**Hand-over after the customer visit: 2U rack server for eight GPUs**

Research computing centres rent floor space by the rack unit and want more parallel computing in each. They would buy about 3,000 servers a year through us, without GPUs, memory or drives.

**What goes in**
- Eight passive double-slot PCIe GPUs: 300 W, 1.25 kg, 266.7 × 111.15 mm, 40.64 mm pitch.
- Two SP3 processors of 280 W and 16 DDR4 modules.
- Eight 2.5-inch drives, 15 mm thick.
- Two low-profile PCIe network cards.
- CRPS power supplies from the customers' spares: 73.5 × 40 × 185 mm, 2,200 W at 12 V, C20 inlet, 200 to 240 V.
- At the rear: VGA, three RJ45 and two USB ports.

**Where it goes**
- An EIA-310 rack with fixed support rails: 88.9 mm for 2U, 450 mm between posts, front 482.6 mm wide, fixing holes 465.1 mm apart.
- At most 950 mm behind the post faces, mains plugs not counted. The rack door leaves 40 mm in front of them.
- Cold aisle in front, hot aisle behind. Inlet air reaches 35 °C, and the room is planned for a 20 K rise. It runs all year.

**Handling**
- Drives and supplies are changed without tools while the server runs. For other work it is drawn forward by hand, and someone may pull with 200 N on one side.
- At most 25 kg as sold, so that two people can lift it.

**Cost**
The enclosure and its mechanical parts, without boards, fans or supplies, should cost us under €350.

**Who makes it**
An electronics equipment builder with laser cutting, punching, pressing, folding, welding, painting and assembly. It buys from moulders, die casters, machinists, extruders, board makers, wire and spring makers, platers, and cable and component distributors.

## Design

## Eight cards in 87.5 mm

The body may be 448 mm wide, 1 mm clear of each post. At 87.5 mm high it leaves 1.4 mm to the next server. With 1 mm sheet, 446 × 85.5 mm is free inside.

| Card layout | Result |
|---|---|
| Upright | 111 mm card, 85.5 mm of height: no |
| Flat, four stacks abreast | 4 × 111.15 = 444.6 mm, no room for sockets |
| Flat, one stack, four deep | 4 × 266.7 = 1,067 mm, over 950 |
| **Flat, two high, two stacks abreast, two deep** | Fits, with a lane between |

Each side lane is 133 mm clear. The middle lane is 178 mm between the dividers and takes everything else.

## One lane for processors, power and drives

Supplies, motherboard and drive section end to end would need 185 + 582 + 197 mm, plus 40 mm of rear fan: 1,004 mm. So the motherboard lies on a tray above the supplies. They end 42 mm up, the tray starts at 42.4 mm, and the heat sinks reach 84.7 mm.

Two 78 mm heat sinks abreast would leave 10 mm of the 166 mm board for memory. The processors therefore stand in line, each with four memory slots on either side. The drives stand on edge at the front, at 17.4 mm pitch.

## Power

GPUs and processors take 2,400 + 560 = 2,960 W. With 440 W for the rest, the load is at least 3,400 W, or 283 A at 12 V. That needs two supplies. A third, for redundancy, would make 220 mm in a 178 mm lane. Both plug into a heavy-copper board under the tray, which keeps the high current path short.

## Air that passes two cards

At a 20 K rise, 3,400 W needs 3,400 / (1.2 × 1,005 × 20) = 0.141 m³/s, or 141 l/s. The largest common fan that fits the height is 80 mm. I choose 80 × 38 mm fans of 61 l/s free delivery and 1,100 Pa.

Each side lane has one fan in front, one between the card pairs and one in a box behind the rear panel. Two more blow through the heat sinks under a duct, and that air leaves through divider windows to the rear fans.

The first card pair warms 61 l/s by at least 600 / (1.2 × 1,005 × 0.061) = 8 K, and the second pair breathes that air. Vents in the sides or covers would add more, but from inside the rack and not from the cold aisle. So sides and covers have no air holes.

## Cards that cannot be unplugged in place

A card sits 7.6 mm deep in its socket, but only 5.9 mm lies between its outer edge and the wall. So each pair sits in a cage with its own upright riser. With the covers off and the leads unplugged, two screws free the cage and two straps lift it out. Two cage shapes serve four places, because each also fits when turned half round.

Both covers drop on with pins in L-shaped slots and slide 12 mm forward. The main cover blocks the front one, so one screw holds the front cover.

## Drives and supplies, live

A drive carrier has a cam lever. Its heel hooks into the drive deck and pushes the plug in to within 0.5 mm of the carrier's stop, and its tip snaps behind a sprung button. Lifting the button 1.6 mm clears the 1.2 mm overlap. Each supply brings its own latch, which springs into a window in its bay.

## A 200 N pull on a perforated front

The right ear is full, with its rack screw and the control pod, so both handles stand on the air grilles, 190 mm from the centre. The grille is held at 116 mm and at the wall, near 222 mm. The moment is 200 × 74 × 32 / 106 = 4,470 N·mm. Even an unpierced 1 mm plate, 86 mm high, would see 4,470 / 14.4 = 310 MPa, too much for this steel.

A brace behind the grille has two beams, edge-on to the air. At their reliefs they are 15.7 mm deep: 2,234 / 41 = 54 MPa. The 8 mm handle rod sees at most 200 × 48 / 4 / 50.3 = 48 MPa.

## What €350 and 25 kg decide

Galvanised steel needs no paint inside and earths through its surface. Aluminium would be lighter but dearer, and the mass limit does not call for it. Base and covers unfold to about 0.88 m², or 6.9 kg at 1 mm; 1.5 mm would add 3.4 kg there alone. At 3,000 a year the largest pieces are punched and folded without their own dies. Most blanking dies go to pieces used more than once.

| Pieces | Material | Process and what it asks |
|---|---|---|
| Base, covers, rear panels, dividers, bays, tray, fan brackets, card frames, drive cage and deck | Galvanised steel DX51D, 1 mm | Turret punch, press brake: one thickness, inside radius 1 mm, reliefs at bends |
| Fan boxes, GPU cages, handle braces | Same | Blanked in dies, folded where needed: webs of at least 1 mm |
| Grilles; bezel and ear plates | Same, ear plates 2 mm; black powder | Punched; blanked. Threads masked |
| Front and tray handles | S235 rod, 8 and 5 mm; chromed, blackened | Bent, feet tapped: bend radius at least 1.5 diameters |
| Carriers, buttons, pod; levers | PC-ABS V0; PC V0 | Moulded: 0.5 to 1° draft |
| Carrier shields | Stainless 304, 0.3 mm | Progressive die |
| Air duct; straps | PC V0, 0.8 mm; PET, 0.5 mm | Rule die, duct then folded: flat blanks |
| Processor heat sinks | Copper base, aluminium fins | Stamped and milled; zipped fins, soldered |
| Riser heat sinks | Aluminium 6063 | Sawn extrusion |
| Springs | Stainless 304; spring steel on the heat sinks | Wound or bent |
| Boards | FR4 | Board maker |

Fans, supplies, processors, sockets, ports, network cards, heat pipes, clinched hardware, screws and rivets are bought.

## Assembly from the floor up

1. Fit standoffs, pins and supply bays to the base.
2. Add rear panels, middle fans, dividers and front fans; rivet and screw them.
3. Fit the power board, drive cage and centre fans.
4. Slide in the tray from the rear, with motherboard, processors and heat sinks.
5. Add network cards and duct, then lower in the GPU cages.
6. Fit bezel, grilles with handles, ears and pod.
7. Close the front cover, then the main cover. Add fan boxes, supplies and carriers.

## Check against the brief

| Target | Verdict |
|---|---|
| Rack fit | Sizes met: 448 mm body, 482.6 mm ears, holes 465.1 mm apart, 87.5 mm high. The support rails' ledges must fit in the 1.4 mm between servers, so the customer has to be asked their thickness; floor sag with all cards in is to be tested |
| 950 mm behind posts | Met: 839 mm to the fan boxes |
| 40 mm in front | Met: 33.5 mm to the handles |
| Cards, processors, memory, drives, ports, supplies | Met: places for 8 GPUs, 2 processors, 16 modules, 8 drives and 2 network cards; VGA, 3 RJ45, 2 USB. The bays, 74.1 mm wide, take the 73.5 mm supplies |
| 20 K rise | Missed: the rear fans pass 123 l/s even at free delivery. The supplies would have to carry the other 18 l/s, with no resistance in the way. Stronger fans must go into the side lanes, the rear ones passing at least 141 / 2 = 71 l/s each against the server's resistance, and more, still to be worked out, for the fans' extra power, the drives, memory and network cards, and the supplies' losses. Their boxes may grow by 950 − 839 = 111 mm; whether 80 mm fans can do this has to be checked |
| 35 °C inlet | To be tested, once chip and drive temperatures are worked out with the new fans |
| Runs all year | Not shown: the fans' life in air warmed by the cards has to be worked out |
| Air from the cold aisle | Met: the inlet openings are all in the front; sides and covers have none. Cards and processors run warmer than with vents there, which the 35 °C test has to cover |
| Live changes without tools | Met for drives kept ready in carriers, as each is screwed into its own; for supplies only while the load is below 2,200 W. Above that, the server must throttle its cards at once when a supply fails, and before a sound one is drawn; how far and how fast has to be worked out |
| 200 N pull | To be tested: rod and brace are low in stress, the grille's edges and screws are not reckoned, and must be before the test |
| 25 kg as sold | To be tested; estimate 20 kg |
| €350 | Not costed: quotes for pieces and tools have to be added up before release; served by one sheet thickness, few dies and repeated cages |

Some weak spots stay open. The rear processor breathes air already heated by the front one: at an estimated 16 l/s under the duct, 280 / (1.2 × 1,005 × 0.016) = 15 K warmer. Under the closed front cover the centre fans draw only through the drive section; if less than 16 l/s passes, the rise is greater. The second card pair also gets warmed air. If the sums for 35 °C come out too hot, centre fans or heat sinks must change too. Eight fans flat out and four 14 W switch chips take 384 + 56 = 440 W, all that is allowed beyond the main chips. Drives, memory and network cards come on top, so full load passes 3,400 W and must be added up again. Each handle has room for about two fingers; if that is too little for a 200 N pull, its span must grow.

## Fans that still have to change

The model that follows still has the weaker fans, and no throttling. The fans hold up its release; throttling must work before the first server is sold.

design.py (build123d, millimetres) builds the pieces and their assembly, and ends with product, the parts list, where each made piece names the folder of its shop programs. Its other words: bodies: what moves as one, the first standing still; joins: how the copies of a body hold; joints: a tree, each at 0 in the pose drawn; stops: copies that meet at the end of a range; springs: their two ends; cables: drawn only; order: each copy with the way it comes from, and how far; show: about six seconds of the product at work; yearly: how many are made in a year; spec: the ratings, loads, sizes and flows of such a product; tools: tool points with their payload. Part 1 of 3:

FILE: design.py
"""2U rack server for eight GPUs. x runs across, y from the rear panel to the front, z up."""
from functools import cache
from math import cos, radians, sin

from build123d import *


X, Y, Z = Vector(1, 0, 0), Vector(0, 1, 0), Vector(0, 0, 1)
CUT = Mode.SUBTRACT
SIDES = (1, -1)

# Sheet and its fastenings
T, R = 1, 1  # thickness, inside radius
BEND = R + T
RELIEF = 1.2
M3, M3_CLEAR, FLAT_HEAD, COLLAR_H, STANDOFF_D = 3, 3.2, 4.6, 1.1, 4.2
PIN_D, PIN_HEAD = 4, 5.4

# Shell
HALF, DEPTH, HEIGHT = 224, 800, 87.5
INSIDE, CEILING = HALF - T, HEIGHT - T
RIM, RIM_TOP, JOGGLE = INSIDE - 0.2, CEILING - 0.2, (68, 73.2)
RIM_END, SEAM, SKIRT = 788, 644, 72.6
PIN_Z, COVER_TRAVEL = 79, 12
MAIN_PIN_Y, FRONT_PIN_Y = [52 + 179 * k for k in range(4)], [675, 770]
TONGUE_Y = [y + 24 * k for y in MAIN_PIN_Y[:3] for k in range(1, 7)] + [18, 613, 635, 700, 726]
TONGUE_PIP = 4
COVER_SCREW_X, COVER_SCREW_Y, DIMPLE_Y, DIMPLE_D, DIMPLE_H = 157, 637, 575, 16, 1.2
RACK_HALF, RACK_HOLE_X, RACK_HOLE_Z = 241.3, 232.55, (21.5, 37.4, 66)  # EIA-310, 2U
EAR_T, RACK_FERRULE_D, RACK_TRAVEL = 2, 9, 10

# Fans: 80 x 38, holes on a 71.5 square
FAN, FAN_T, FAN_HOLES, FAN_BORE, FAN_Z = 80, 38, 71.5, 76, 42
FAN_SCREW, FAN_CLEAR, FAN_HEAD = 5, 5.1, 6.4
BOX_X, BOX_HALF, BOX_DEPTH, BOX_H = 155, 51, 40, 84
BOX_SCREW, BOX_PIN, BOX_SOCKET, FERRULE_D = (58, 29.5), (58, 19), (58, 62.5), 5.6
RINGS, RING_W, SPOKE = [16.4 + 6.6 * k for k in range(4)] + [43.6], 4.2, 2.4
LANE_FAN_X, CENTRE_FAN_X = 161, 41
MID_PLATE, CENTRE_PLATE, FRONT_PLATE = 356, 603, 779

# Side lanes: PCIe cards of 266.7 x 111.15, two slots wide
MIDDLE = 376
DIVIDER, CAGE_WALL, CAGE_TOP, CAGE_END = 90, 95, 84.5, 28
CAGE_SCREW_X, CAGE_SCREW_Y = 105, (9, 366)
SHELF = CAGE_TOP - T
HOOK_Y, HOOK_W = (9.5, 364), 10  # the dividers hang on the shelves, and hold the floor up
EXHAUST_Y, EXHAUST_Z = ((7, 45), (70, 130)), (53, 77)  # from the processors to the rear fans
GPU_L, GPU_H, GPU_T, SLOT_PITCH, CARD_T, BRACKET_T = 266.7, 111.15, 39, 20.32, 1.57, 0.86
SLOT_L, SLOT_W, SLOT_H, SLOT_FLOOR, SLOT_AT, FINGERS_L = 89, 7.4, 11, 3.4, 89, 84.3  # x16; SLOT_AT from the bracket
BOARD_T = 1.6
RISER_X, RISER_Y, RISER_L, RISER_H = CAGE_WALL + 6, 40, 250, 81
RISER_HOLES = [(u, v) for u in (8, RISER_L - 8) for v in (-28, 28)]
GPU_TAB, GPU_TAIL = RISER_X + BOARD_T + 108, CAGE_END + BRACKET_T + GPU_L + 0.5
GPU_PCB = GPU_T / 2 - 3.45  # the card's board above the middle of its envelope
SWITCH_AT, SWITCH, SWITCH_H = 170, 27, 2.5
PAN_X, PAN_Y, PAN_SIZE, PAN_R = COVER_SCREW_X, (85, 165, 245), (72, 42), 8
STRAP_Y, STRAP_SPAN, STRAP_W, STRAP_T = (42, 285), 42, 12, 0.5

# Supplies: CRPS, 185 x 73.5 x 40
PSU_L, PSU_W, PSU_H, PSU_X, PSU_Z, PSU_PLAY = 185, 73.5, 40, (-78.8, 2.7), 2 * T, 0.3
PSU_CARD_Z, PSU_CARD_W, PSU_CARD_L, LATCH_Y, LATCH_Z, LATCH_ROOT = 8.5, 64, 7, 12, 17, 50
PDB_Y, PDB_L, PDB_HALF, PDB_Z, PDB_T = 186, 134, 78, 6, 2
PDB_HOLES = [(x, y) for x in (-72, 72) for y in (215, 312)]

# Motherboard tray
TRAY_Z, TRAY_HALF, TRAY_END, TRAY_RIM, PORT_TOP = 42.4, 88.5, 590, 50, 62
LEDGE_Y, LEDGE = [MIDDLE + s * y for s in SIDES for y in (90, 190, 320)], (16, 7)
MB_Z, MB_HALF, MB_Y = TRAY_Z + 3, 83, (4, 586)
MB_TOP = MB_Z + BOARD_T
MB_HOLES = [(x, y) for x in (-78, 78) for y in (28, 190, 380, 578)] + [(0, 561)]
VGA_X, MLAN_X, LAN_X, USB_X, PORT_Z = -68, -35, 37.5, 68, MB_TOP + 6.5
REAR_BUTTON_X, TRAY_HANDLE_X, TRAY_HANDLE_Z = (-13, -4.5), (-19.5, 16.5), 48.5
CPU_Y, DIMM_X, DIMM_L = (290, 470), [s * (46 + 8 * k) for s in SIDES for k in range(4)], 146
CPU_SIZE, CPU_SEAT, CPU_TOP = (58.5, 75.4), 2.5, 7.7  # SP3, 4094 lands
REGULATOR, REGULATOR_Y, REGULATOR_H = (76, 13), 68, 6
SINK_SIZE, SINK_T, SINK_SCREWS, SPRING_L = (78, 119), 4, [(x, y) for x in (-30, 30) for y in (-53, 53)], 8.3
PIPE_X, PIPE_L, PIPE_W, PIPE_T, SINK_HOLE = (-16, 0, 16), 90, 8, 2.5, 4.5
FIN_T, FIN_PITCH, FIN_COUNT, FIN_L, FIN_H = 0.3, 1.8, 43, 92, 26
DUCT_HALF, DUCT_TOP, DUCT_T, DUCT_MID = SINK_SIZE[0] / 2 + 2, CEILING - 0.5, 0.8, sum(CPU_Y) / 2

# Low-profile cards: bracket 79.2 x 18.42
LP_TAB, LP_SCREW_X, LP_Z, LP_PCB_Z = (-5.5, 75.5), (-22, 17), 72.7, 79.8
LP_RISER, LP_RISER_Y, LP_RISER_TOP = -71.5 - BOARD_T, (30, 150), 84.5  # the riser's back, from the bracket's tab
LP_HOLES = [(36, 69), (144, 69)]

# Drive bays: SFF-8201, 2.5 inch
BAYS, BAY_PITCH, CARRIER_HALF, FACE = 8, 17.4, 8, DEPTH + 2
BAY_X = [BAY_PITCH * (3.5 - k) for k in range(BAYS)]
BAY_HALF, DECK, ROOF, BACKPLANE_Y = BAY_X[0] + CARRIER_HALF + 0.3, 5, 81.5, 674.5
BAY_WALL, BAY_MID = BAY_HALF + 2 * T, (DECK + ROOF) / 2
GUIDE_Y, GUIDE = (700, 762), (30, 3)
GUIDE_X = [x - BAY_PITCH / 2 for x in BAY_X[:-1]]
BACKPLANE_HOLES = [(x, z) for x in (-76, 76) for z in (16, 68)]
DRIVE_L, DRIVE_W, DRIVE_T, DRIVE_HOLES, DRIVE_NOSE = 100.45, 69.85, 15, (14, 90.6), -22  # y from the carrier's face
DRIVE_PLUG = (-DRIVE_T / 2 + 3.5, BAY_MID - 4.8)
SHIELD_T, CHEEK, DRAFT, HINGE_PIN = 0.3, 2, 0.5, 2
RAIL_IN, RAIL_TAIL = DRIVE_W / 2 + SHIELD_T, DRIVE_W / 2 + 0.1
PIVOT, BUTTON_PIN, BUTTON_SPRING, BUTTON_TRAVEL, HEEL = (-5.3, 9.6), (-5.3, 73.2), (-9.3, 70.4), 1.6, -13.3
BEZEL_HALF, FRONT_MID = 73, 44

# Headers that the leads plug into, and the ways between them
LEAD_WAY, LEAD_X, LEAD_Y = 45, 85, 18
LEAD_WINDOW, POWER_Z, LINK_Z, GROMMET_AT, GROMMET_HOLE = (30, 24, 6), 22, 68, (734, 70), 12
LEAD_WINDOWS = [(MIDDLE + s * LEAD_WAY, z) for s in SIDES for z in (POWER_Z, LINK_Z)]
GPU_HEADERS = [(s * x, y) for y in (232, 256) for s in SIDES for x in (22, 54)]
RISER_HEADERS = [(s * x, 280) for s in SIDES for x in (22, 54)]
MAIN_HEADER, DRIVE_HEADER, CONTROL_HEADER = (0, 304), (-44, 304), (44, 304)
MB_POWER, MB_PANEL, MB_DRIVES, MB_CONTROL = (0, 574), (40, 578), (-44, 578), (60, 578)
MB_FANS = [(s * x, y) for x, y in ((75, 176), (30, 380), (75, 553), (75, 565)) for s in SIDES]
MB_LINKS = [(s * 56, y) for y in (372, 388) for s in SIDES]
RISER_POWER, RISER_LINK = (RISER_L - 11, -11), (RISER_L - 5, 11)
BACKPLANE_POWER, BACKPLANE_LINK, POD_PLUG = (50, 71), (10, 71), (-225, 49)

# Front
HEX_AF, HEX_PITCH = 5.2, 6.25
HANDLE_X, HANDLE_SPAN, HANDLE_OUT, HANDLE_R, TAP_DEPTH = 190, 48, 28.5, 12, 6
HANDLE_D = 8
POD_X, POD_Z, POD_DEPTH, POD_WALL, POD_BOARD = (219, RACK_HALF), (37, 86), 28, 1.5, DEPTH + 21
POD_BUTTONS, POD_LAMPS = [(225.5, 71.5), (225.5, 60), (235, 49.5)], [(237, 76 - 6.3 * k) for k in range(4)]


# A seat is where a fastener's head lies: its point, and the way out of the work.
def both(seats):
    return [(Vector(s * p[0], p[1], p[2]), Vector(s * way.X, way.Y, way.Z)) for s in SIDES for p, way in seats]


def turned(seats):
    """The seats of the rear right cage, and those of the cage in front of it."""
    return seats + [((p[0], 2 * MIDDLE - p[1], p[2]), way) for p, way in seats]


def right(seats):
    return [(p, way) for p, way in seats if Vector(p).X > 0]


def fan_seats(x, y, way, slant=1):
    return [((x + s * slant * FAN_HOLES / 2, y, FAN_Z + s * FAN_HOLES / 2), way) for s in SIDES]


REAR_RIVETS = both([((HALF, 8.5, z), X) for z in (13, 59)])
FRONT_RIVETS = both([((HALF, 745, z), X) for z in (19, 58)])
MID_SCREWS = both([((HALF, 351, z), X) for z in (12, 37, 62)])
WALL_SCREWS = both([((HALF, y, z), X) for y, z in ((794, 80), (785.5, 39), (794, 10))])
EAR_SEATS = both([((RACK_HOLE_X, DEPTH - T, RACK_HOLE_Z[2]), -Y)])
DIVIDER_RIVETS = both(turned([((84, y, 0), -Z) for y in (46, 266)]))
BRACKET_RIVETS = both([((96.5, FRONT_PLATE + T, z), Y) for z in (14, 66)])
BAY_RIVETS = [((x + PSU_W / 2 + s * 20, 192, 0), -Z) for x in PSU_X for s in SIDES]
CENTRE_RIVETS = both([((71, CENTRE_PLATE - 6, 0), -Z)])
DRIVE_CAGE_RIVETS = both([((76, y, 0), -Z) for y in (690, 765)])
DECK_RIVETS = both([((BAY_HALF, y, z), -X) for y, z in ((690, 30), (765, 56))])
FLANGE_RIVETS = [((x, 0, z), -Y) for x in (PSU_X[0] - 6.2, PSU_X[1] + PSU_W + 6.2) for z in (10, 32)]
PDB_STANDOFFS = [((x, y, 0), Z) for x, y in PDB_HOLES]
MB_STANDOFFS = [((x, y, TRAY_Z), Z) for x, y in MB_HOLES]
MAIN_PINS = both([((HALF, y, PIN_Z), X) for y in MAIN_PIN_Y])
FRONT_PINS = both([((HALF, y, PIN_Z), X) for y in FRONT_PIN_Y])
CAGE_PINS = both(turned([((CAGE_WALL + 2, y, 0), -Z) for y in (CAGE_END - T - 2.4, GPU_TAIL + T + 2.4)]))
COVER_SCREWS = [((x, COVER_SCREW_Y, HEIGHT), Z) for x in (COVER_SCREW_X, -COVER_SCREW_X, 0)]
FRONT_COVER_SCREW = [((0, 794, HEIGHT), Z)]
CAGE_SCREWS = both(turned([((CAGE_SCREW_X, y, CAGE_TOP), Z) for y in CAGE_SCREW_Y]))
TRAY_SCREWS = both([((93.2, -T, 55.5), -Y)])
THUMB_SEATS = [((x * BOX_X + s * BOX_SCREW[0], -T, FAN_Z + s * BOX_SCREW[1]), -Y) for x in SIDES for s in SIDES]
BOX_PINS = [((x * BOX_X + BOX_PIN[0], T, BOX_PIN[1]), Y) for x in SIDES]
SOCKET_SCREWS = [((x * BOX_X + BOX_SOCKET[0], 0, BOX_SOCKET[1]), -Y) for x in SIDES]
BOX_FAN_SCREWS = [seat for s in SIDES for seat in fan_seats(s * BOX_X, -BOX_DEPTH, -Y)]
MID_FAN_SCREWS = both(fan_seats(LANE_FAN_X, MID_PLATE, -Y))
FRONT_FAN_SCREWS = both(fan_seats(LANE_FAN_X, FRONT_PLATE + T, Y))
CENTRE_FAN_SCREWS = both(fan_seats(CENTRE_FAN_X, CENTRE_PLATE, -Y))
GRILLE_SCREWS = both([((116, DEPTH, FRONT_MID + s * 23), Y) for s in SIDES])
BEZEL_SCREWS = both([((83, DEPTH, FRONT_MID), Y)])
HANDLE_SCREWS = both([((HANDLE_X, DEPTH - 2 * T, FRONT_MID + s * HANDLE_SPAN / 2), -Y) for s in SIDES])
TRAY_HANDLE_SCREWS = [((x, 0, TRAY_HANDLE_Z), Y) for x in TRAY_HANDLE_X]
FRAME_SCREWS = [((x, -T, 56.5), -Y) for x in LP_SCREW_X]
LP_CARD_SCREWS = [((x + BRACKET_T, -5.5, 67.5), X) for x in LP_TAB]
LP_RISER_SCREWS = [((x + LP_RISER + BOARD_T, y, z), X) for x in LP_TAB for y, z in LP_HOLES]
BACKPLANE_SCREWS = [((x, BACKPLANE_Y - BOARD_T, z), -Y) for x, z in BACKPLANE_HOLES]
# In the rear right cage
RISER_SCREWS = [((RISER_X + BOARD_T, RISER_Y + u, FAN_Z + v), X) for u, v in RISER_HOLES]
GPU_SCREWS = [((GPU_TAB + BRACKET_T, CAGE_END - 6, FAN_Z + s * SLOT_PITCH), X) for s in SIDES]
CAGE_POST = [((COVER_SCREW_X, 2 * MIDDLE - COVER_SCREW_Y, SHELF), Z)]
# In a carrier
DRIVE_SCREWS = [((3 - DRIVE_T / 2, DRIVE_NOSE - DRIVE_L + y, BAY_MID + s * (ROOF - DECK - 0.4) / 2), s * Z) for s in SIDES for y in DRIVE_HOLES]


def on(seats, under=0):
    """The place of each seat, or of a point so far under it, with z pointing out of the work."""
    return [Plane(Vector(p) - way * under, z_dir=way).location for p, way in seats]


def under(seats, depth, flip=False):
    return [(Vector(p) - way * depth, -way if flip else way) for p, way in seats]


def plane(axis, at):
    """Sketch plane across an axis; the sketch has the other two coordinates. That across y looks toward -y."""
    return {"x": Plane.YZ.offset(at), "y": Plane.XZ.offset(-at), "z": Plane.XY.offset(at)}[axis]


def span(u0, u1, v0, v1, r=0, mode=Mode.ADD):
    with Locations(((u0 + u1) / 2, (v0 + v1) / 2)):
        size = abs(u1 - u0), abs(v1 - v0)
        RectangleRounded(*size, r, mode=mode) if r else Rectangle(*size, mode=mode)


def block(x0, x1, y0, y1, z0, z1, mode=Mode.ADD):
    with Locations(((x0 + x1) / 2, (y0 + y1) / 2, (z0 + z1) / 2)):
        Box(abs(x1 - x0), abs(y1 - y0), abs(z1 - z0), mode=mode)


def post(places, d, z0, z1, mode=Mode.ADD):
    """A cylinder from z0 to z1 at each place."""
    with Locations(*places), Locations((0, 0, (z0 + z1) / 2)):
        Cylinder(d / 2, abs(z1 - z0), mode=mode)


def folded(axis, start, end, *points, t=T, r=R):
    """Sheet that follows the points, with its metal on their left and a bend at each corner, from start to end along the axis."""
    legs = [Vector(b) - Vector(a) for a, b in zip(points, points[1:])]
    radii = [r + t if a.cross(b).Z > 0 else r for a, b in zip(legs, legs[1:])]
    with BuildSketch(plane(axis, start)) as section:
        with BuildLine():
            FilletPolyline(*points, radius=radii)
            offset(amount=t, side=Side.LEFT)
        make_face()
    extrude(section.sketch, end - start, dir={"x": X, "y": Y, "z": Z}[axis])


def pierce(seats, d=M3_CLEAR, below=0, depth=T):
    post(on(seats, below), d, 0, -depth, CUT)


def perforate(points, axis, sides, across):
    """Square or hexagonal vent holes, about points in the middle of the sheet."""
    with BuildSketch(plane(axis, 0)) as hole:
        RegularPolygon(across / 2, sides, major_radius=False, rotation=45 if sides == 4 else 0)
    punch = extrude(hole.sketch, T / 2, both=True, mode=Mode.PRIVATE)
    with Locations(*points):
        add(punch, mode=CUT)


def countersink(seats, d=M3_CLEAR, head=FLAT_HEAD, depth=T):
    with Locations(*on(seats)):
        CounterSinkHole(d / 2, head / 2, depth, counter_sink_angle=90)


def collar(seats, below=T):
    """An extruded collar, tapped M3, in the sheet that lies so far below the seats."""
    post(on(seats, below), M3 + T, -T, -T - COLLAR_H)
    post(on(seats, below), M3, 0, -T - COLLAR_H, CUT)


def lance(roots, w, l):
    """Tabs cut on three sides and bent up square. At each root, z is the way they rise and y the way they lay."""
    with Locations(*roots):
        with Locations((0, l / 2, 0)):
            Box(w, l, T, mode=CUT)
        with Locations((0, 0, (l - T / 2) / 2)):
            Box(w, T, l + T / 2)


def root(at, rise, lay):
    return Plane(at, x_dir=lay.cross(rise), z_dir=rise).location


def sink_pans(outline, top, depth):
    """Shallow pans, pressed down into a level sheet: the outline is their floor, the walls stand at 45 degrees."""
    for z, mode in ((top - T, Mode.ADD), (top, CUT)):
        for face in outline.faces():
            extrude(Pos(0, 0, z - depth) * face, depth, taper=-45, mode=mode)


def fan_opening(y, xs, screws=()):
    pierce([((x, y, FAN_Z), -Y) for x in xs], FAN_BORE)
    if screws:
        countersink(screws, FAN_CLEAR, FAN_HEAD)


# ---------------------------------------------------------------- sheet metal

def make_base():
    with BuildPart() as base:
        folded("y", 0, RIM_END, (0, 0), (HALF, 0), (HALF, JOGGLE[0]), (RIM, JOGGLE[1]), (RIM, RIM_TOP))
        folded("y", RIM_END, DEPTH - BEND, (0, 0), (HALF, 0), (HALF, RIM_TOP))
        block(INSIDE, HALF, RIM_END, RIM_END + RELIEF, JOGGLE[0] - 1.5, HEIGHT, CUT)
        folded("z", 12, RIM_TOP, (RACK_HALF, DEPTH), (INSIDE, DEPTH), (INSIDE, DEPTH - 4))  # ear
        with BuildSketch(plane("x", HALF)):
            for y in MAIN_PIN_Y + FRONT_PIN_Y:  # bayonet slots
                span(y - COVER_TRAVEL - 3, y + PIN_D / 2, PIN_Z - 2.3, PIN_Z + 2.3)
                span(y - COVER_TRAVEL - 3, y - COVER_TRAVEL + 3, PIN_Z, HEIGHT)
            with Locations(*[(y, PIN_Z) for y in TONGUE_Y]):  # tongues that earth the covers, drawn as these press them back
                SlotOverall(16, 6.8)
                SlotOverall(16 - 2 * RELIEF, 6.8 - 2 * RELIEF, mode=CUT)
                with Locations((-6.5, 0)):
                    Rectangle(5, 7, mode=CUT)
        extrude(amount=-3, mode=CUT)
        pips = on([((RIM, y + TONGUE_PIP, PIN_Z), X) for y in TONGUE_Y])
        post(pips, 2, 0, INSIDE - RIM)
        post(pips, 2, -T, INSIDE - RIM - T, CUT)
        with BuildSketch(plane("y", DEPTH)):
            with Locations(*[(RACK_HOLE_X, z) for z in RACK_HOLE_Z[:2]]):
                Circle(RACK_FERRULE_D / 2)
            span(INSIDE - 1, RACK_HOLE_X, RACK_HOLE_Z[1] - 2.5, RACK_HOLE_Z[1] + 2.5)
        extrude(amount=4, mode=CUT)
        mirror(about=Plane.YZ)
        countersink(REAR_RIVETS + FRONT_RIVETS + MID_SCREWS + WALL_SCREWS + EAR_SEATS)
        countersink(DIVIDER_RIVETS + BAY_RIVETS + CENTRE_RIVETS + DRIVE_CAGE_RIVETS)
        countersink(CAGE_PINS, PIN_D, PIN_HEAD)
        pierce(PDB_STANDOFFS, STANDOFF_D, -T)
    return base.part


def cover_channel(start, end, pins):
    folded("y", start, end, (HALF, SKIRT), (HALF, HEIGHT), (-HALF, HEIGHT), (-HALF, SKIRT))
    countersink(pins, PIN_D, PIN_HEAD)


DIMPLES = [(s * COVER_SCREW_X, DIMPLE_Y) for s in SIDES]

def make_main_cover():
    lip, edge = -T - 0.2, HALF - BEND - RELIEF
    with BuildPart() as cover:
        cover_channel(lip + BEND, SEAM - 0.15, MAIN_PINS)
        folded("x", -edge, edge, (5, HEIGHT), (lip, HEIGHT), (lip, 77.3))
        with BuildSketch(plane("y", 0)):
            span(-BOX_X - BOX_HALF - RELIEF, BOX_X + BOX_HALF + RELIEF, 70, 82.3)
        extrude(amount=2, mode=CUT)
        for x in (-BOX_X, BOX_X):  # over the fan boxes the lip would be too short for the brake
            block(x - BOX_HALF - RELIEF, x + BOX_HALF + RELIEF, lip, lip + BEND + 1, 80, HEIGHT, CUT)
            block(x - BOX_HALF, x + BOX_HALF, lip, 5, CEILING, HEIGHT)
        for x in LP_TAB:  # hoods over the card screws
            block(x - 8 - RELIEF, x + 5 + RELIEF, lip, lip + BEND + 1, 80, HEIGHT, CUT)
            folded("x", x - 8, x + 5, (5, HEIGHT), (-14, HEIGHT), (-14, 83))
        with BuildSketch(mode=Mode.PRIVATE) as dimples:  # thumb grips; round
            with Locations(*DIMPLES):
                Circle(DIMPLE_D / 2)
        sink_pans(dimples.sketch_local, HEIGHT, DIMPLE_H)
        countersink(COVER_SCREWS)
    return cover.part


def make_front_cover():
    with BuildPart() as cover:
        cover_channel(SEAM + 0.15, RIM_END + 0.8, FRONT_PINS)
        block(BEND - HALF, HALF - BEND, RIM_END, DEPTH, CEILING, HEIGHT)
        countersink(FRONT_COVER_SCREW)
    return cover.part


def lane_plate(y, inner, top, wall_end, shelf_end):
    """A plate across the right lane from y to y + T, with a flange on the wall and a shelf for the cages."""
    shelf = DIVIDER + 1, CAGE_SCREW_X + 9
    block(inner, INSIDE - BEND, y, y + T, T, top)
    block(shelf[0] - RELIEF, shelf[1] + RELIEF, y, y + T, SHELF - BEND - 1, top, CUT)
    face = y if wall_end > y else y + T
    folded("z", 5, 67, *[(INSIDE - 5, face), (INSIDE, face), (INSIDE, wall_end)][::1 if wall_end > y else -1])
    face = y if shelf_end > y else y + T
    folded("x", *shelf, *[(shelf_end, SHELF), (face, SHELF), (face, SHELF - 5)][::1 if shelf_end > y else -1])


def rear_panel(side):
    own = lambda seats: [(p, way) for p, way in seats if Vector(p).X * side > 0]
    with BuildPart() as panel:
        lane_plate(0, DIVIDER - 1, CEILING - R, 15, 15)
        block(DIVIDER - 2, DIVIDER + 1, 0, T, SHELF - BEND - 1, HEIGHT, CUT)
        block(PSU_X[1] + PSU_W + 0.5 if side > 0 else 0.5 - PSU_X[0], DIVIDER, 0, T, T, TRAY_Z - 0.2)
        block(LP_TAB[1] + 2 if side > 0 else 85.5, DIVIDER - RELIEF + 1, 0, T, PORT_TOP + 0.2, SHELF)
        if side < 0:
            mirror(about=Plane.YZ, mode=Mode.REPLACE)
        fan_opening(0, [side * BOX_X])
        block(side * BOX_X + 42, side * BOX_X + 48, 0, T, 52, 64, CUT)  # fan plug
        pierce(own(REAR_RIVETS), below=T)
        countersink(own(FLANGE_RIVETS + SOCKET_SCREWS))
        countersink(own(BOX_PINS), PIN_D, PIN_HEAD)
        collar(own(THUMB_SEATS + TRAY_SCREWS + [seat for seat in CAGE_SCREWS if seat[0].Y < 20]))
    return panel.part


def make_rear_panel_right():
    return rear_panel(1)


def make_rear_panel_left():
    return rear_panel(-1)


def make_fan_box():
    back, flat, tab = -BOX_DEPTH, BOX_HALF - BEND, BOX_SCREW[0] + 5.5
    upper, lower = FAN_Z + BOX_SCREW[1], FAN_Z - BOX_SCREW[1]
    with BuildPart() as box:
        folded("x", -flat, flat, (-0.2, BOX_H), (back, BOX_H), (back, 0), (-0.2, 0))
        folded("z", BEND, BOX_H - BEND, (-BOX_HALF, -0.2), (-BOX_HALF, back), (BOX_HALF, back), (BOX_HALF, -0.2))
        for s in SIDES:  # the sides close over the corners
            block(s * BOX_HALF, s * (BOX_HALF - T), back + BEND + 1, -0.2, 0, BOX_H)
        block(flat, BOX_HALF, -BEND, 0, 0, upper + 5.5, CUT)
        block(-flat, -BOX_HALF, -BEND, 0, lower - 5.5, lower + 5.5, CUT)
        for s, z0, z1 in ((1, upper - 9, upper - 5.5), (1, upper + 5.5, upper + 5.5 + RELIEF), (-1, 0, lower - 5.5), (-1, lower + 5.5, lower + 5.5 + RELIEF)):
            block(s * flat, s * BOX_HALF, -BEND - 1, 0, z0 if z0 else z1 - RELIEF, z1, CUT)
        for z0, z1 in ((0, upper - 9), (upper - 5.5, upper + 5.5)):
            folded("z", z0, z1, (tab, 0), (BOX_HALF - T, 0), (BOX_HALF - T, -5))
        folded("z", lower - 5.5, lower + 5.5, (T - BOX_HALF, -5), (T - BOX_HALF, 0), (-tab, 0))
        with BuildSketch(plane("y", 0)):
            span(BOX_HALF + 3, tab, 38.5, upper - 9)
            with Locations(*[(s * BOX_SCREW[0], FAN_Z + s * BOX_SCREW[1]) for s in SIDES]):
                Circle(FERRULE_D / 2)
            with Locations((BOX_PIN[0], BOX_PIN[1] - 4)):  # keyhole over the guide pin
                SlotCenterToCenter(8, PIN_D + 0.5, rotation=90)
            span(BOX_PIN[0] - 3.4, BOX_PIN[0] + 3.4, 3.5, 14, 1.5)
        extrude(amount=T, mode=CUT)
        with BuildSketch(Plane((0, back, FAN_Z), x_dir=X, z_dir=-Y)):
            for radius in RINGS[::-1]:
                Circle(radius + RING_W / 2)
                Circle(radius - RING_W / 2, mode=CUT)
                if radius == RINGS[-1]:  # the outer ring is only at the sides
                    Rectangle(2 * BOX_HALF, 2 * RINGS[-2] + RING_W, mode=Mode.INTERSECT)
                    Rectangle(46, BOX_H, mode=CUT)
            for angle in (0, 45, 90, 135):
                Rectangle(2 * RINGS[-2] + RING_W + 1 if angle else 2 * BOX_HALF, SPOKE, rotation=angle, mode=CUT)
        extrude(amount=-T, mode=CUT)
        countersink(fan_seats(0, back, -Y), FAN_CLEAR, FAN_HEAD)
    return box.part


def supply_bay(k):
    x0, x1 = PSU_X[k] - PSU_PLAY, PSU_X[k] + PSU_W + PSU_PLAY
    with BuildPart() as bay:
        folded("y", T + BEND, PSU_L, (x0 - T, TRAY_Z), (x0 - T, T), (x1 + T, T), (x1 + T, TRAY_Z))
        block(x0 + R, x1 - R, T, PSU_L + 14, T, PSU_Z)
        folded("z", 6, 40, (x0 - (6.1 if k else 9.6), T), (x0, T), (x0, 8))
        if k:
            folded("z", 6, 40, (x1, 8), (x1, T), (x1 + 9.6, T))
        block(x1, x1 + T, LATCH_Y - 0.8, LATCH_Y + 8, PSU_Z + LATCH_Z - 5, PSU_Z + LATCH_Z + 5, CUT)  # latch window
        pierce(BAY_RIVETS[2 * k:2 * k + 2] + FLANGE_RIVETS[2 * k:2 * k + 2], below=T)
    return bay.part


def make_supply_bay_left():
    return supply_bay(0)


def make_supply_bay_right():
    return supply_bay(1)


def ledges(side):
    return [root((side * (DIVIDER - T / 2), y, z), -side * X, lay) for y in LEDGE_Y for z, lay in ((TRAY_Z - T / 2, -Z), (TRAY_RIM + 0.3 + T / 2, Z))]


def make_divider_right():
    inner = DIVIDER - T
    with BuildPart() as divider:
        folded("y", HOOK_Y[0] - HOOK_W / 2 - T, FRONT_PLATE - BEND, (80.5, T), (DIVIDER, T), (DIVIDER, RIM_TOP - 0.3))
        folded("z", 4, 76, (102, FRONT_PLATE), (inner, FRONT_PLATE), (inner, FRONT_PLATE - 6))
        with BuildSketch(plane("x", DIVIDER)):
            for y in HOOK_Y:
                span(y - HOOK_W / 2 - RELIEF, y + HOOK_W / 2 + RELIEF, CAGE_TOP - BEND - 1, HEIGHT)
            for ends in EXHAUST_Y:
                span(*ends, *EXHAUST_Z)
            with Locations(*LEAD_WINDOWS):
                RectangleRounded(*LEAD_WINDOW)
            with Locations(GROMMET_AT):
                Circle(GROMMET_HOLE / 2 + 0.1)
        extrude(amount=-T, mode=CUT)
        for y in HOOK_Y:
            folded("y", y - HOOK_W / 2, y + HOOK_W / 2, (CAGE_WALL + 1, CAGE_TOP), (inner, CAGE_TOP), (inner, 79))
        lance(ledges(1), *LEDGE)
        pierce(right(DIVIDER_RIVETS + BRACKET_RIVETS), below=T)
    return divider.part


def make_divider_left():
    return mirror(make_divider_right(), Plane.YZ)


def make_tray():
    with BuildPart() as tray:
        folded("y", 3, TRAY_END, (-TRAY_HALF, TRAY_RIM), (-TRAY_HALF, TRAY_Z), (TRAY_HALF, TRAY_Z), (TRAY_HALF, TRAY_RIM))
        folded("x", BEND - TRAY_HALF, TRAY_HALF - BEND, (-T, PORT_TOP), (-T, TRAY_Z), (5, TRAY_Z))
        with BuildSketch(plane("y", 0)):
            span(-97, 97, 51.5, 59.5, 1.5)
        extrude(amount=T)
        with BuildSketch(plane("y", 0)):
            for x, w, h in ((VGA_X, 18.4, 10), (MLAN_X, 15, 12), (LAN_X, 31, 12), (USB_X, 14, 13)):
                span(x - w / 2, x + w / 2, PORT_Z - h / 2 + 0.5, PORT_Z + h / 2 + 0.5)
            with Locations(*[(VGA_X + s * 12.5, PORT_Z + 0.5) for s in SIDES]):
                Circle(STANDOFF_D / 2)
            with Locations(*[(x, PORT_Z) for x in REAR_BUTTON_X]):
                Circle(2.8)
            with Locations((4.7, 52), (4.7, 56), (9.5, 57)):  # two pinholes and the status lamp
                Circle(1.2)
        extrude(amount=T, mode=CUT)
        pierce(TRAY_SCREWS + FRAME_SCREWS + TRAY_HANDLE_SCREWS)
        pierce(MB_STANDOFFS, STANDOFF_D, -T)
    return tray.part


def card_frame(k):
    tab, arm, z0, z1 = LP_TAB[k], LP_TAB[k] + LP_RISER - 4, PORT_TOP + 0.2, 84
    with BuildPart() as frame:
        folded("z", z0, z1, (arm, LP_RISER_Y[1]), (arm, 0), (tab - T, 0), (tab - T, -12))
        block(LP_SCREW_X[k] - 4, LP_SCREW_X[k] + 4, 0, T, 52.5, z0)
        block(tab - 67, tab - 13.5, 0, T, LP_Z - 6.5, LP_Z + 6.5, CUT)
        block(arm, tab - 70.5, 0, 4.5, LP_Z - 6.5, LP_Z + 6.5, CUT)  # takes the bracket's tip
        collar(FRAME_SCREWS[k:k + 1])
        collar(LP_CARD_SCREWS[k:k + 1], BRACKET_T)
        pierce(LP_RISER_SCREWS[2 * k:2 * k + 2], STANDOFF_D, BOARD_T + 4 - T)
    return frame.part


def make_card_frame_left():
    return card_frame(0)


def make_card_frame_right():
    return card_frame(1)


TAIL_REST = 8, 8


def tail_rest(side):
    """The tab between the two cards, which carries the upper one's tail."""
    return root((side * 202, GPU_TAIL + T / 2, FAN_Z), -Y, Z)


def make_gpu_cage_right():
    near, far, low = CAGE_END - T, GPU_TAIL + T, CAGE_TOP - BEND
    with BuildPart() as cage:
        folded("z", T, low, (GPU_TAB, far), (CAGE_WALL, far), (CAGE_WALL, near), (GPU_TAB - T, near), (GPU_TAB - T, near - 11))
        folded("y", near + BEND + 1, far - BEND - 1, (CAGE_WALL + 5, CAGE_TOP), (CAGE_WALL, CAGE_TOP), (CAGE_WALL, low - 3))
        block(CAGE_WALL + BEND, 219, 3, MIDDLE - 2, SHELF, CAGE_TOP)
        for s in SIDES:
            block(108, 200, near, CAGE_END, FAN_Z + s * 3, FAN_Z + s * 36, CUT)
            block(RISER_X + 1, 194, GPU_TAIL, far, FAN_Z + s * 3, FAN_Z + s * 36, CUT)
        for k in (-1.5, -0.5, 0.5, 1.5):  # for the brackets' tips
            block(CAGE_WALL, CAGE_WALL + 5, near, near + 5, FAN_Z + k * SLOT_PITCH - 5.6, FAN_Z + k * SLOT_PITCH + 5.6, CUT)
        with BuildSketch(plane("z", CAGE_TOP)):
            with Locations(*[(PAN_X + s * STRAP_SPAN, y) for y in STRAP_Y for s in SIDES]):
                Rectangle(5, STRAP_W + 1)
        extrude(amount=-T, mode=CUT)
        with BuildSketch(mode=Mode.PRIVATE) as pans:
            with Locations(*[(PAN_X, y) for y in PAN_Y]):
                RectangleRounded(*PAN_SIZE, PAN_R)
        sink_pans(pans.sketch_local, CAGE_TOP, T)
        countersink(CAGE_SCREWS[:2])
        collar(GPU_SCREWS, BRACKET_T)
        lance([tail_rest(1)], *TAIL_REST)
        pierce(RISER_SCREWS, STANDOFF_D, BOARD_T + RISER_X - CAGE_WALL - T)
        pierce(CAGE_POST, STANDOFF_D, -T)
    return cage.part


def make_gpu_cage_left():
    return mirror(make_gpu_cage_right(), Plane.YZ)


def make_strap():
    low = SHELF - STRAP_T
    half = [(STRAP_SPAN + 12, low), (STRAP_SPAN + 2, low), (STRAP_SPAN - 2, CAGE_TOP)]
    with BuildPart() as strap:
        folded("y", -STRAP_W / 2, STRAP_W / 2, *[(-x, z) for x, z in half], *half[::-1], t=STRAP_T)
        for s in SIDES:  # the T ends catch under the cage's top
            block(s * (STRAP_SPAN + 6), s * (STRAP_SPAN + 12), -9, 9, low, SHELF)
    return strap.part


def make_mid_bracket_right():
    with BuildPart() as bracket:
        lane_plate(MID_PLATE, DIVIDER + 1, SHELF - 0.2, 345, 393)
        fan_opening(MID_PLATE, [LANE_FAN_X], right(MID_FAN_SCREWS))
        collar(right(MID_SCREWS) + [seat for seat in right(CAGE_SCREWS) if abs(seat[0].Y - MIDDLE) < 20])
    return bracket.part


def make_mid_bracket_left():
    return mirror(make_mid_bracket_right(), Plane.YZ)


def make_front_bracket_right():
    with BuildPart() as bracket:
        lane_plate(FRONT_PLATE, DIVIDER + 1, RIM_TOP - 0.3, 738, 737)
        fan_opening(FRONT_PLATE, [LANE_FAN_X], right(FRONT_FAN_SCREWS))
        countersink(right(BRACKET_RIVETS))
        pierce(right(FRONT_RIVETS), below=T)
        pierce(right(GRILLE_SCREWS), STANDOFF_D, DEPTH - FRONT_PLATE - T)
        collar([seat for seat in right(CAGE_SCREWS) if seat[0].Y > 700])
    return bracket.part


def make_front_bracket_left():
    return mirror(make_front_bracket_right(), Plane.YZ)


def make_centre_bracket():
    y0, y1 = CENTRE_PLATE, CENTRE_PLATE + T
    with BuildPart() as bracket:
        block(0, DIVIDER - T - 0.3, y0, y1, T, RIM_TOP - 0.3)
        block(0, 12 + RELIEF, y0, y1, CAGE_TOP - BEND - 1, HEIGHT, CUT)
        block(62 - RELIEF, DIVIDER, y0, y1, T, T + BEND + 1, CUT)
        block(LEAD_X - 4, DIVIDER, y0, y1, 59, HEIGHT, CUT)  # way for the leads, over a rounded lip
        folded("x", LEAD_X - 4 + RELIEF, DIVIDER - T - 0.3, (y1, 57), (y1, 62), (y0 - 5, 62))
        folded("x", 0, 12, (SEAM - 1, CAGE_TOP), (y0, CAGE_TOP), (y0, 78))
        folded("x", 62, 80, (y0 - 11, T), (y1, T), (y1, 8))
        mirror(about=Plane.YZ)
        fan_opening(y0, [s * CENTRE_FAN_X for s in SIDES], CENTRE_FAN_SCREWS)
        pierce(CENTRE_RIVETS, below=T)
        pierce(COVER_SCREWS[2:], STANDOFF_D, HEIGHT - CAGE_TOP)
    return bracket.part


ROOF_GUIDES = [root((x, y, ROOF + T / 2), -Z, X) for x in GUIDE_X for y in GUIDE_Y]
DECK_GUIDES = [root((x, y, DECK - T / 2), Z, X) for x in GUIDE_X for y in GUIDE_Y]


def make_drive_cage():
    back, front, inner = BACKPLANE_Y, DEPTH - T, BAY_WALL - T
    with BuildPart() as cage:
        folded("y", back + BEND, front - BEND, (BAY_WALL, 4), (BAY_WALL, ROOF + T), (0, ROOF + T))
        block(0, BAY_WALL - BEND, front - BEND, front, ROOF, ROOF + T)
        folded("y", back + 6, FRONT_PLATE - 6, (inner, 8), (inner, T), (80.3, T))
        folded("z", 10, 74, (inner, back + 6), (inner, back), (80.3, back))
        folded("z", FRONT_MID - 14, FRONT_MID + 14, (88, front), (inner, front), (inner, front - 6))  # backs the grille
        mirror(about=Plane.YZ)
        lance(ROOF_GUIDES, *GUIDE)
        pierce(DRIVE_CAGE_RIVETS + DECK_RIVETS, below=T)
        collar(BEZEL_SCREWS)
        collar(BACKPLANE_SCREWS, BOARD_T)
        pierce(FRONT_COVER_SCREW, STANDOFF_D, HEIGHT - ROOF - T)
    return cage.part


def make_drive_deck():
    outer = BAY_HALF + T
    with BuildPart() as deck:
        folded("y", BACKPLANE_Y + 4, FACE - 10.2, (-outer, 78), (-outer, DECK - T), (outer, DECK - T), (outer, 78))
        with BuildSketch(plane("z", DECK)):
            for x in BAY_X:  # the levers' heels catch in these
                span(x - 6, x + 6, FACE + HEEL - 6, FACE + HEEL + 0.5)
        extrude(amount=-T, mode=CUT)
        lance(DECK_GUIDES, *GUIDE)
        countersink(DECK_RIVETS)
    return deck.part

def make_bezel():
    with BuildPart() as bezel:
        with BuildSketch(plane("y", DEPTH)):
            span(-BEZEL_HALF, BEZEL_HALF, 0, RIM_TOP)
            span(-88, 88, FRONT_MID - 6, FRONT_MID + 6)
            span(-BAY_HALF, BAY_HALF, 2.5, ROOF, mode=CUT)
        extrude(amount=T)
        countersink(BEZEL_SCREWS)
    return bezel.part


def hex_holes():
    keep = [(Vector(p), 7.5) for p, _ in right(GRILLE_SCREWS + HANDLE_SCREWS)] + [(BEZEL_SCREWS[0][0], 12)]
    grid = [(81 + i * HEX_PITCH * cos(radians(30)), 79.5 - HEX_PITCH * (j + i % 2 / 2)) for i in range(26) for j in range(12)]
    return [(x, z) for x, z in grid if all((Vector(x, p.Y, z) - p).length > r for p, r in keep)]

@cache
def plain_grille():
    with BuildPart() as grille:
        with BuildSketch(plane("y", DEPTH)):
            span(BEZEL_HALF + 0.3, INSIDE - BEND, 0, RIM_TOP)
            span(BEZEL_HALF, 88.3, FRONT_MID - 6.3, FRONT_MID + 6.3, mode=CUT)
        extrude(amount=T)
        folded("z", 4, RIM_TOP, (INSIDE, RIM_END + 1.5), (INSIDE, DEPTH), (INSIDE - BEND - 0.5, DEPTH))
        block(INSIDE - T, INSIDE, FRONT_PLATE + 2, RIM_END + 2, 32, 46)
        countersink(right(GRILLE_SCREWS))
        pierce(right(HANDLE_SCREWS), below=T)
        collar(right(WALL_SCREWS))
        perforate([(x, DEPTH - T / 2, z) for x, z in hex_holes()], "y", 6, HEX_AF)
    return grille.part


def make_grille_right():
    with BuildPart() as grille:
        add(plain_grille())
        block(POD_X[0] + POD_WALL, INSIDE, DEPTH - 4, DEPTH, POD_PLUG[1] - 3, POD_PLUG[1] + 3, CUT)  # way for the pod's lead
    return grille.part


def make_grille_left():
    return mirror(plain_grille(), Plane.YZ)


def make_handle_brace():
    """Two beams, edge-on to the air, take a handle's load from the thin grille to the wall and the standoffs."""
    front, back, reach, half = DEPTH - T, FRONT_PLATE + T + 0.3, HANDLE_SPAN / 2 + 5.5, 7
    with BuildPart() as brace:
        for s in SIDES:
            block(108, 217, back, front, FRONT_MID + s * reach, FRONT_MID + s * (reach - T))
        block(HANDLE_X - half - RELIEF, HANDLE_X + half + RELIEF, front - BEND - 1, front, 0, HEIGHT, CUT)
        folded("x", HANDLE_X - half, HANDLE_X + half, (back, FRONT_MID - reach), (front, FRONT_MID - reach), (front, FRONT_MID + reach), (back, FRONT_MID + reach))
        pierce(right(HANDLE_SCREWS))
    return brace.part


def make_air_duct():
    """A tunnel over both heat sinks. Its wings shut the memory's lanes but for a window, and hold it between the ends of the slots."""
    reach, inner = CPU_Y[1] - DUCT_MID + DIMM_L / 2 + 0.5, DUCT_HALF - DUCT_T
    with BuildPart() as duct:
        folded("y", R - reach, reach - R, (DUCT_HALF, MB_TOP), (DUCT_HALF, DUCT_TOP), (0, DUCT_TOP), t=DUCT_T)
        for s in SIDES:
            end = s * (reach + DUCT_T)
            folded("z", MB_TOP, DUCT_TOP - 3, *[(87, end), (inner, end), (inner, end - s * 6)][::s], t=DUCT_T)
            block(DIMM_X[0] - 2, DIMM_X[3] + 2, s * reach, end, 69, 75, CUT)
        block(inner, DUCT_HALF, -4, 4, MB_TOP, 67, CUT)  # way for a fan's lead
        mirror(about=Plane.YZ)
    return duct.part


def make_ear_plate():
    with BuildPart() as plate:
        with BuildSketch(plane("y", DEPTH + EAR_T)):
            span(2 * RACK_HOLE_X - RACK_HALF, RACK_HALF, 3, 87, 2)
            with Locations((RACK_HOLE_X, RACK_HOLE_Z[0])):
                Circle(RACK_FERRULE_D / 2, mode=CUT)
        extrude(amount=EAR_T)
        pierce(EAR_SEATS[:1], below=T, depth=EAR_T)
    return plate.part


# ---------------------------------------------------------------- mouldings

def drafted_both_ways(builder):
    """Drafts the half that stands on x = 0, and mirrors it."""
    draft([f for f in builder.faces() if abs(f.normal_at().X) < 0.01], Plane.YZ, DRAFT)
    mirror(about=Plane.YZ)


def carrier_hollow():
    """The room between a carrier's cheeks, open to the front."""
    with BuildSketch(plane("y", DRIVE_NOSE + 2)) as mouth:
        span(CHEEK - CARRIER_HALF + 0.2, CARRIER_HALF - CHEEK - 0.2, BAY_MID - RAIL_IN + 0.3, BAY_MID + RAIL_IN - 0.3)
    with BuildSketch(plane("y", HEEL - 5)) as slot:
        span(CHEEK - CARRIER_HALF + 0.2, CARRIER_HALF - CHEEK - 0.2, 0, 20)
    return [extrude(s.sketch, -depth, taper=-DRAFT, mode=Mode.PRIVATE) for s, depth in ((mouth, 30), (slot, 30))]


def make_carrier():
    low, high, tail, nose = DECK + 0.2, ROOF - 0.2, DRIVE_NOSE - DRIVE_L + 6, DRIVE_NOSE + 2
    rail = lambda s: [(nose, BAY_MID + s * RAIL_IN), (-60, BAY_MID + s * RAIL_IN), (-62, BAY_MID + s * RAIL_TAIL), (tail, BAY_MID + s * RAIL_TAIL)]
    with BuildPart() as carrier:
        with BuildSketch(Plane.YZ) as side:
            Polygon((tail, low + 1), (tail + 3, low), (-14, low), (-12, PIVOT[1] - 3.1), (-2.1, PIVOT[1] - 3.1), (-2.1, BAY_MID + RAIL_IN),
                    (0, BAY_MID + RAIL_IN), (0, 83.5), (-2, 83.5), (-2, high), (tail + 3, high), (tail, high - 1), *rail(1)[::-1], *rail(-1), align=None)
            fillet(side.vertices().sort_by_distance((-2.1, PIVOT[1] - 3.1, 0))[0], 3.1)
        extrude(amount=CARRIER_HALF)
        drafted_both_ways(carrier)
        add(carrier_hollow(), mode=CUT)
        post(on([((0, *p), X) for p in (PIVOT, BUTTON_PIN)]), HINGE_PIN, -CARRIER_HALF, CARRIER_HALF, CUT)
        countersink(DRIVE_SCREWS, depth=3.2)
    return carrier.part


LEVER_HALF, HUB_HALF, LEVER_TOP = CARRIER_HALF - 0.2, CARRIER_HALF - CHEEK - 0.45, 66.8
LEVER_WIRE, LEVER_COIL_R, LEVER_TURNS, LEVER_PITCH, LEVER_COIL_X, LEVER_WOUND = 0.4, 1.5, 6, 0.42, 2.95, 100
LEVER_LEGS = (15, -1.8), (7, 76.4)  # length and heading: from the carrier's rail, to the lever's back
LATTICE = [(x, 19 + 6 * k) for x in (-2.3, 2.3) for k in range(7)]


def lattice():
    with BuildSketch(plane("y", 0)) as cells, Locations(*LATTICE):
        Rectangle(3.4, 4.8)
    return extrude(cells.sketch, 2.2, mode=Mode.PRIVATE)


def make_lever():
    with BuildPart() as lever:
        with BuildSketch(plane("y", 0)):  # face, waisted over the shield
            Polygon((0, 5.4), (LEVER_HALF, 5.4), (LEVER_HALF, 17), (HUB_HALF, 21), (HUB_HALF, LEVER_TOP), (0, LEVER_TOP), align=None)
        extrude(amount=2)
        with BuildSketch(Plane.YZ):
            Polygon((-2, 6.8), (-2, 12.6), (-6.8, 12.6), (-10.5, 8.8), (HEEL - 2.6, 7.4), (HEEL - 2.6, 3.2), (HEEL, 3.2), (HEEL, 5.5), (-8, 6.2), align=None)  # hub and heel
            Polygon((-2, 61), (-2, 65), (-2.2, 65.4), (-2.2, 68.2), (-2.8, 68.2), (-4.2, 66.8), (-4.2, 63), align=None)  # tongue, with its lead-in
        extrude(amount=HUB_HALF)
        with BuildSketch(Plane.YZ):  # rib
            Polygon((-2, 12.6), (-2, 61), (-4.2, 63), (-7.5, 60), (-12, 16), (-10.5, 8.8), (-6.8, 12.6), align=None)
        extrude(amount=0.6)
        drafted_both_ways(lever)
        with BuildSketch(plane("x", LEVER_COIL_X - 0.5)):  # room for the spring
            span(HEEL - 4, -2, 0, 14)
        extrude(amount=CARRIER_HALF, taper=-DRAFT, mode=CUT)
        post(on([((0, *PIVOT), X)]), HINGE_PIN + 0.2, -CARRIER_HALF, CARRIER_HALF, CUT)
        add(lattice(), mode=CUT)
    return lever.part


def lever_leg(k):
    """Where a leg of the lever's spring leaves the coil, and its tip."""
    (length, angle), turns = LEVER_LEGS[k], LEVER_TURNS + (LEVER_LEGS[1][1] - LEVER_LEGS[0][1]) / 360
    heading = Vector(0, cos(radians(angle)), sin(radians(angle)))
    start = Vector(LEVER_COIL_X + k * turns * LEVER_PITCH, *PIVOT) + heading.cross(X) * LEVER_COIL_R
    return start, start + heading * length * (2 * k - 1)


def make_lever_spring():  # throws the lever open when the button lets go
    legs, axis = [lever_leg(0), lever_leg(1)], on([((0, *PIVOT), X)])
    ends = legs[0][0].X - LEVER_WIRE / 2, legs[1][0].X + LEVER_WIRE / 2
    with BuildPart() as spring:
        post(axis, 2 * LEVER_COIL_R + LEVER_WIRE + 0.02, ends[0] - 0.01, ends[1] + 0.01)
        post(axis, 2 * LEVER_COIL_R - LEVER_WIRE - 0.02, 0, CARRIER_HALF, CUT)
        for start, tip in legs:
            post(on([(start, (tip - start).normalized())]), LEVER_WIRE, 0, (tip - start).length)
    return spring.part


def make_button():
    low, top, (y, seat) = LEVER_TOP + 0.2, BAY_MID + RAIL_IN - BUTTON_TRAVEL - 0.1, BUTTON_SPRING
    with BuildPart() as button:
        with BuildSketch(Plane.YZ):
            Polygon((-2, low), (-1.2, low), (0, low + 1.2), (0, top), (-2, top), align=None)
        extrude(amount=LEVER_HALF)
        with BuildSketch(Plane.YZ):
            Polygon((-2, 68.6), (-2, top - 0.6), (-7.5, top - 0.6), (-7.5, seat), (y - 2, seat), (y - 2, 68.6), align=None)
        extrude(amount=HUB_HALF)
        drafted_both_ways(button)
        with BuildSketch(Plane.YZ), Locations((BUTTON_PIN[0], BUTTON_PIN[1] - BUTTON_TRAVEL / 2)):
            SlotCenterToCenter(BUTTON_TRAVEL - 0.2, HINGE_PIN + 0.2, rotation=90)
        extrude(amount=CARRIER_HALF, both=True, mode=CUT)
        post([(0, y, seat)], 2, -0.5, 4)  # peg in the spring
    return button.part


def make_shield():
    front, half = DRIVE_NOSE + 1, DRIVE_T / 2
    with BuildPart() as shield:
        folded("x", -half, half, (front - 16, BAY_MID - RAIL_IN), (front, BAY_MID - RAIL_IN), (front, BAY_MID + RAIL_IN), (front - 16, BAY_MID + RAIL_IN), t=SHIELD_T, r=0.5)
        pierce(DRIVE_SCREWS[1::2], depth=4)
        perforate([(x, front - SHIELD_T / 2, BAY_MID + 5.6 * k) for x in (-3.2, 3.2) for k in range(-5, 6)], "y", 4, 4.6)
    return shield.part


POD_BOSS = [((RACK_HOLE_X, POD_BOARD, RACK_HOLE_Z[2]), Y)]


def pod_shape(inset):
    with BuildSketch(plane("y", FACE)) as rim:
        span(POD_X[0] + inset, POD_X[1] - inset, POD_Z[0] + inset, POD_Z[1] - inset, 2.5 - inset)
    shape = extrude(-rim.sketch.face(), POD_DEPTH - inset, taper=1, mode=Mode.PRIVATE)
    return shape.fillet(2 - inset, shape.faces().sort_by(Axis.Y)[-1].edges())


def make_pod():
    face = FACE + POD_DEPTH
    with BuildPart() as pod:
        add(pod_shape(0))
        add(pod_shape(POD_WALL), mode=CUT)
        with Locations(*on(POD_BOSS)):
            Cone(3, 3.15, face - POD_WALL - POD_BOARD, align=(Align.CENTER, Align.CENTER, Align.MIN))
        with BuildSketch(plane("y", FACE)):  # lugs beside the ear plate keep it from turning
            for z in (POD_Z[0] + 0.1, POD_Z[1] - POD_WALL + 0.1):
                span(221.6, 223.6, z, z + POD_WALL - 0.2)
        extrude(amount=EAR_T - 0.3, taper=1)
        post(on(POD_BOSS), 2.4, 0, face - POD_WALL - POD_BOARD, CUT)
        pierce([((x, face, z), Y) for x, z in POD_BUTTONS], 4, depth=POD_WALL)
        pierce([((x, face, z), Y) for x, z in POD_LAMPS], 1.6, depth=POD_WALL)
    return pod.part


# ---------------------------------------------------------------- rod, springs, heat sinks

def bow(width, out, d, radius):
    """A bow handle: its feet stand on z = 0, apart along x, and are tapped M3."""
    with BuildPart() as handle:
        with BuildLine(Plane.XZ):
            FilletPolyline((-width / 2, 0), (-width / 2, out), (width / 2, out), (width / 2, 0), radius=radius)
        with BuildSketch(), Locations((-width / 2, 0)):
            Circle(d / 2)
        sweep()
        for bore, depth in ((M3, TAP_DEPTH), (2.5, TAP_DEPTH + 2)):
            post([(s * width / 2, 0) for s in SIDES], bore, 0, depth, CUT)
    return handle.part


FRONT_BOW = HANDLE_SPAN, HANDLE_OUT, HANDLE_D, HANDLE_R
TRAY_BOW = TRAY_HANDLE_X[1] - TRAY_HANDLE_X[0], 21, 5, 9


def make_handle():
    return bow(*FRONT_BOW)


def make_tray_handle():
    return bow(*TRAY_BOW)


SINK_COIL = dict(wire=1.2, outer=7, active_coils=3, free_length=10.5, fitted_length=SPRING_L)  # 77 N
BUTTON_COIL = dict(wire=0.35, outer=3.2, active_coils=7, free_length=11.5, fitted_length=BAY_MID + RAIL_IN - 0.25 - BUTTON_SPRING[1])


def coil(wire, outer, fitted_length, **_):
    with BuildPart() as spring:
        post([(0, 0)], outer, 0, fitted_length)
        post([(0, 0)], outer - 2 * wire, 0, fitted_length, CUT)
    return spring.part


def make_sink_spring():
    return coil(**SINK_COIL)


def make_button_spring():
    return coil(**BUTTON_COIL)


def make_sink_base():
    with BuildPart() as base:
        with BuildSketch():
            Rectangle(*SINK_SIZE)
        extrude(amount=SINK_T)
        with BuildSketch(plane("z", SINK_T)), Locations(*[(x, 0) for x in PIPE_X]):
            SlotOverall(PIPE_L, PIPE_W, rotation=90)
        extrude(amount=-PIPE_T, mode=CUT)
        post(SINK_SCREWS, SINK_HOLE, 0, SINK_T, CUT)
    return base.part


def make_heat_pipe():
    with BuildPart() as pipe:
        with BuildSketch():
            SlotOverall(PIPE_L - 0.2, PIPE_W - 0.2, rotation=90)
        extrude(amount=PIPE_T)
    return pipe.part
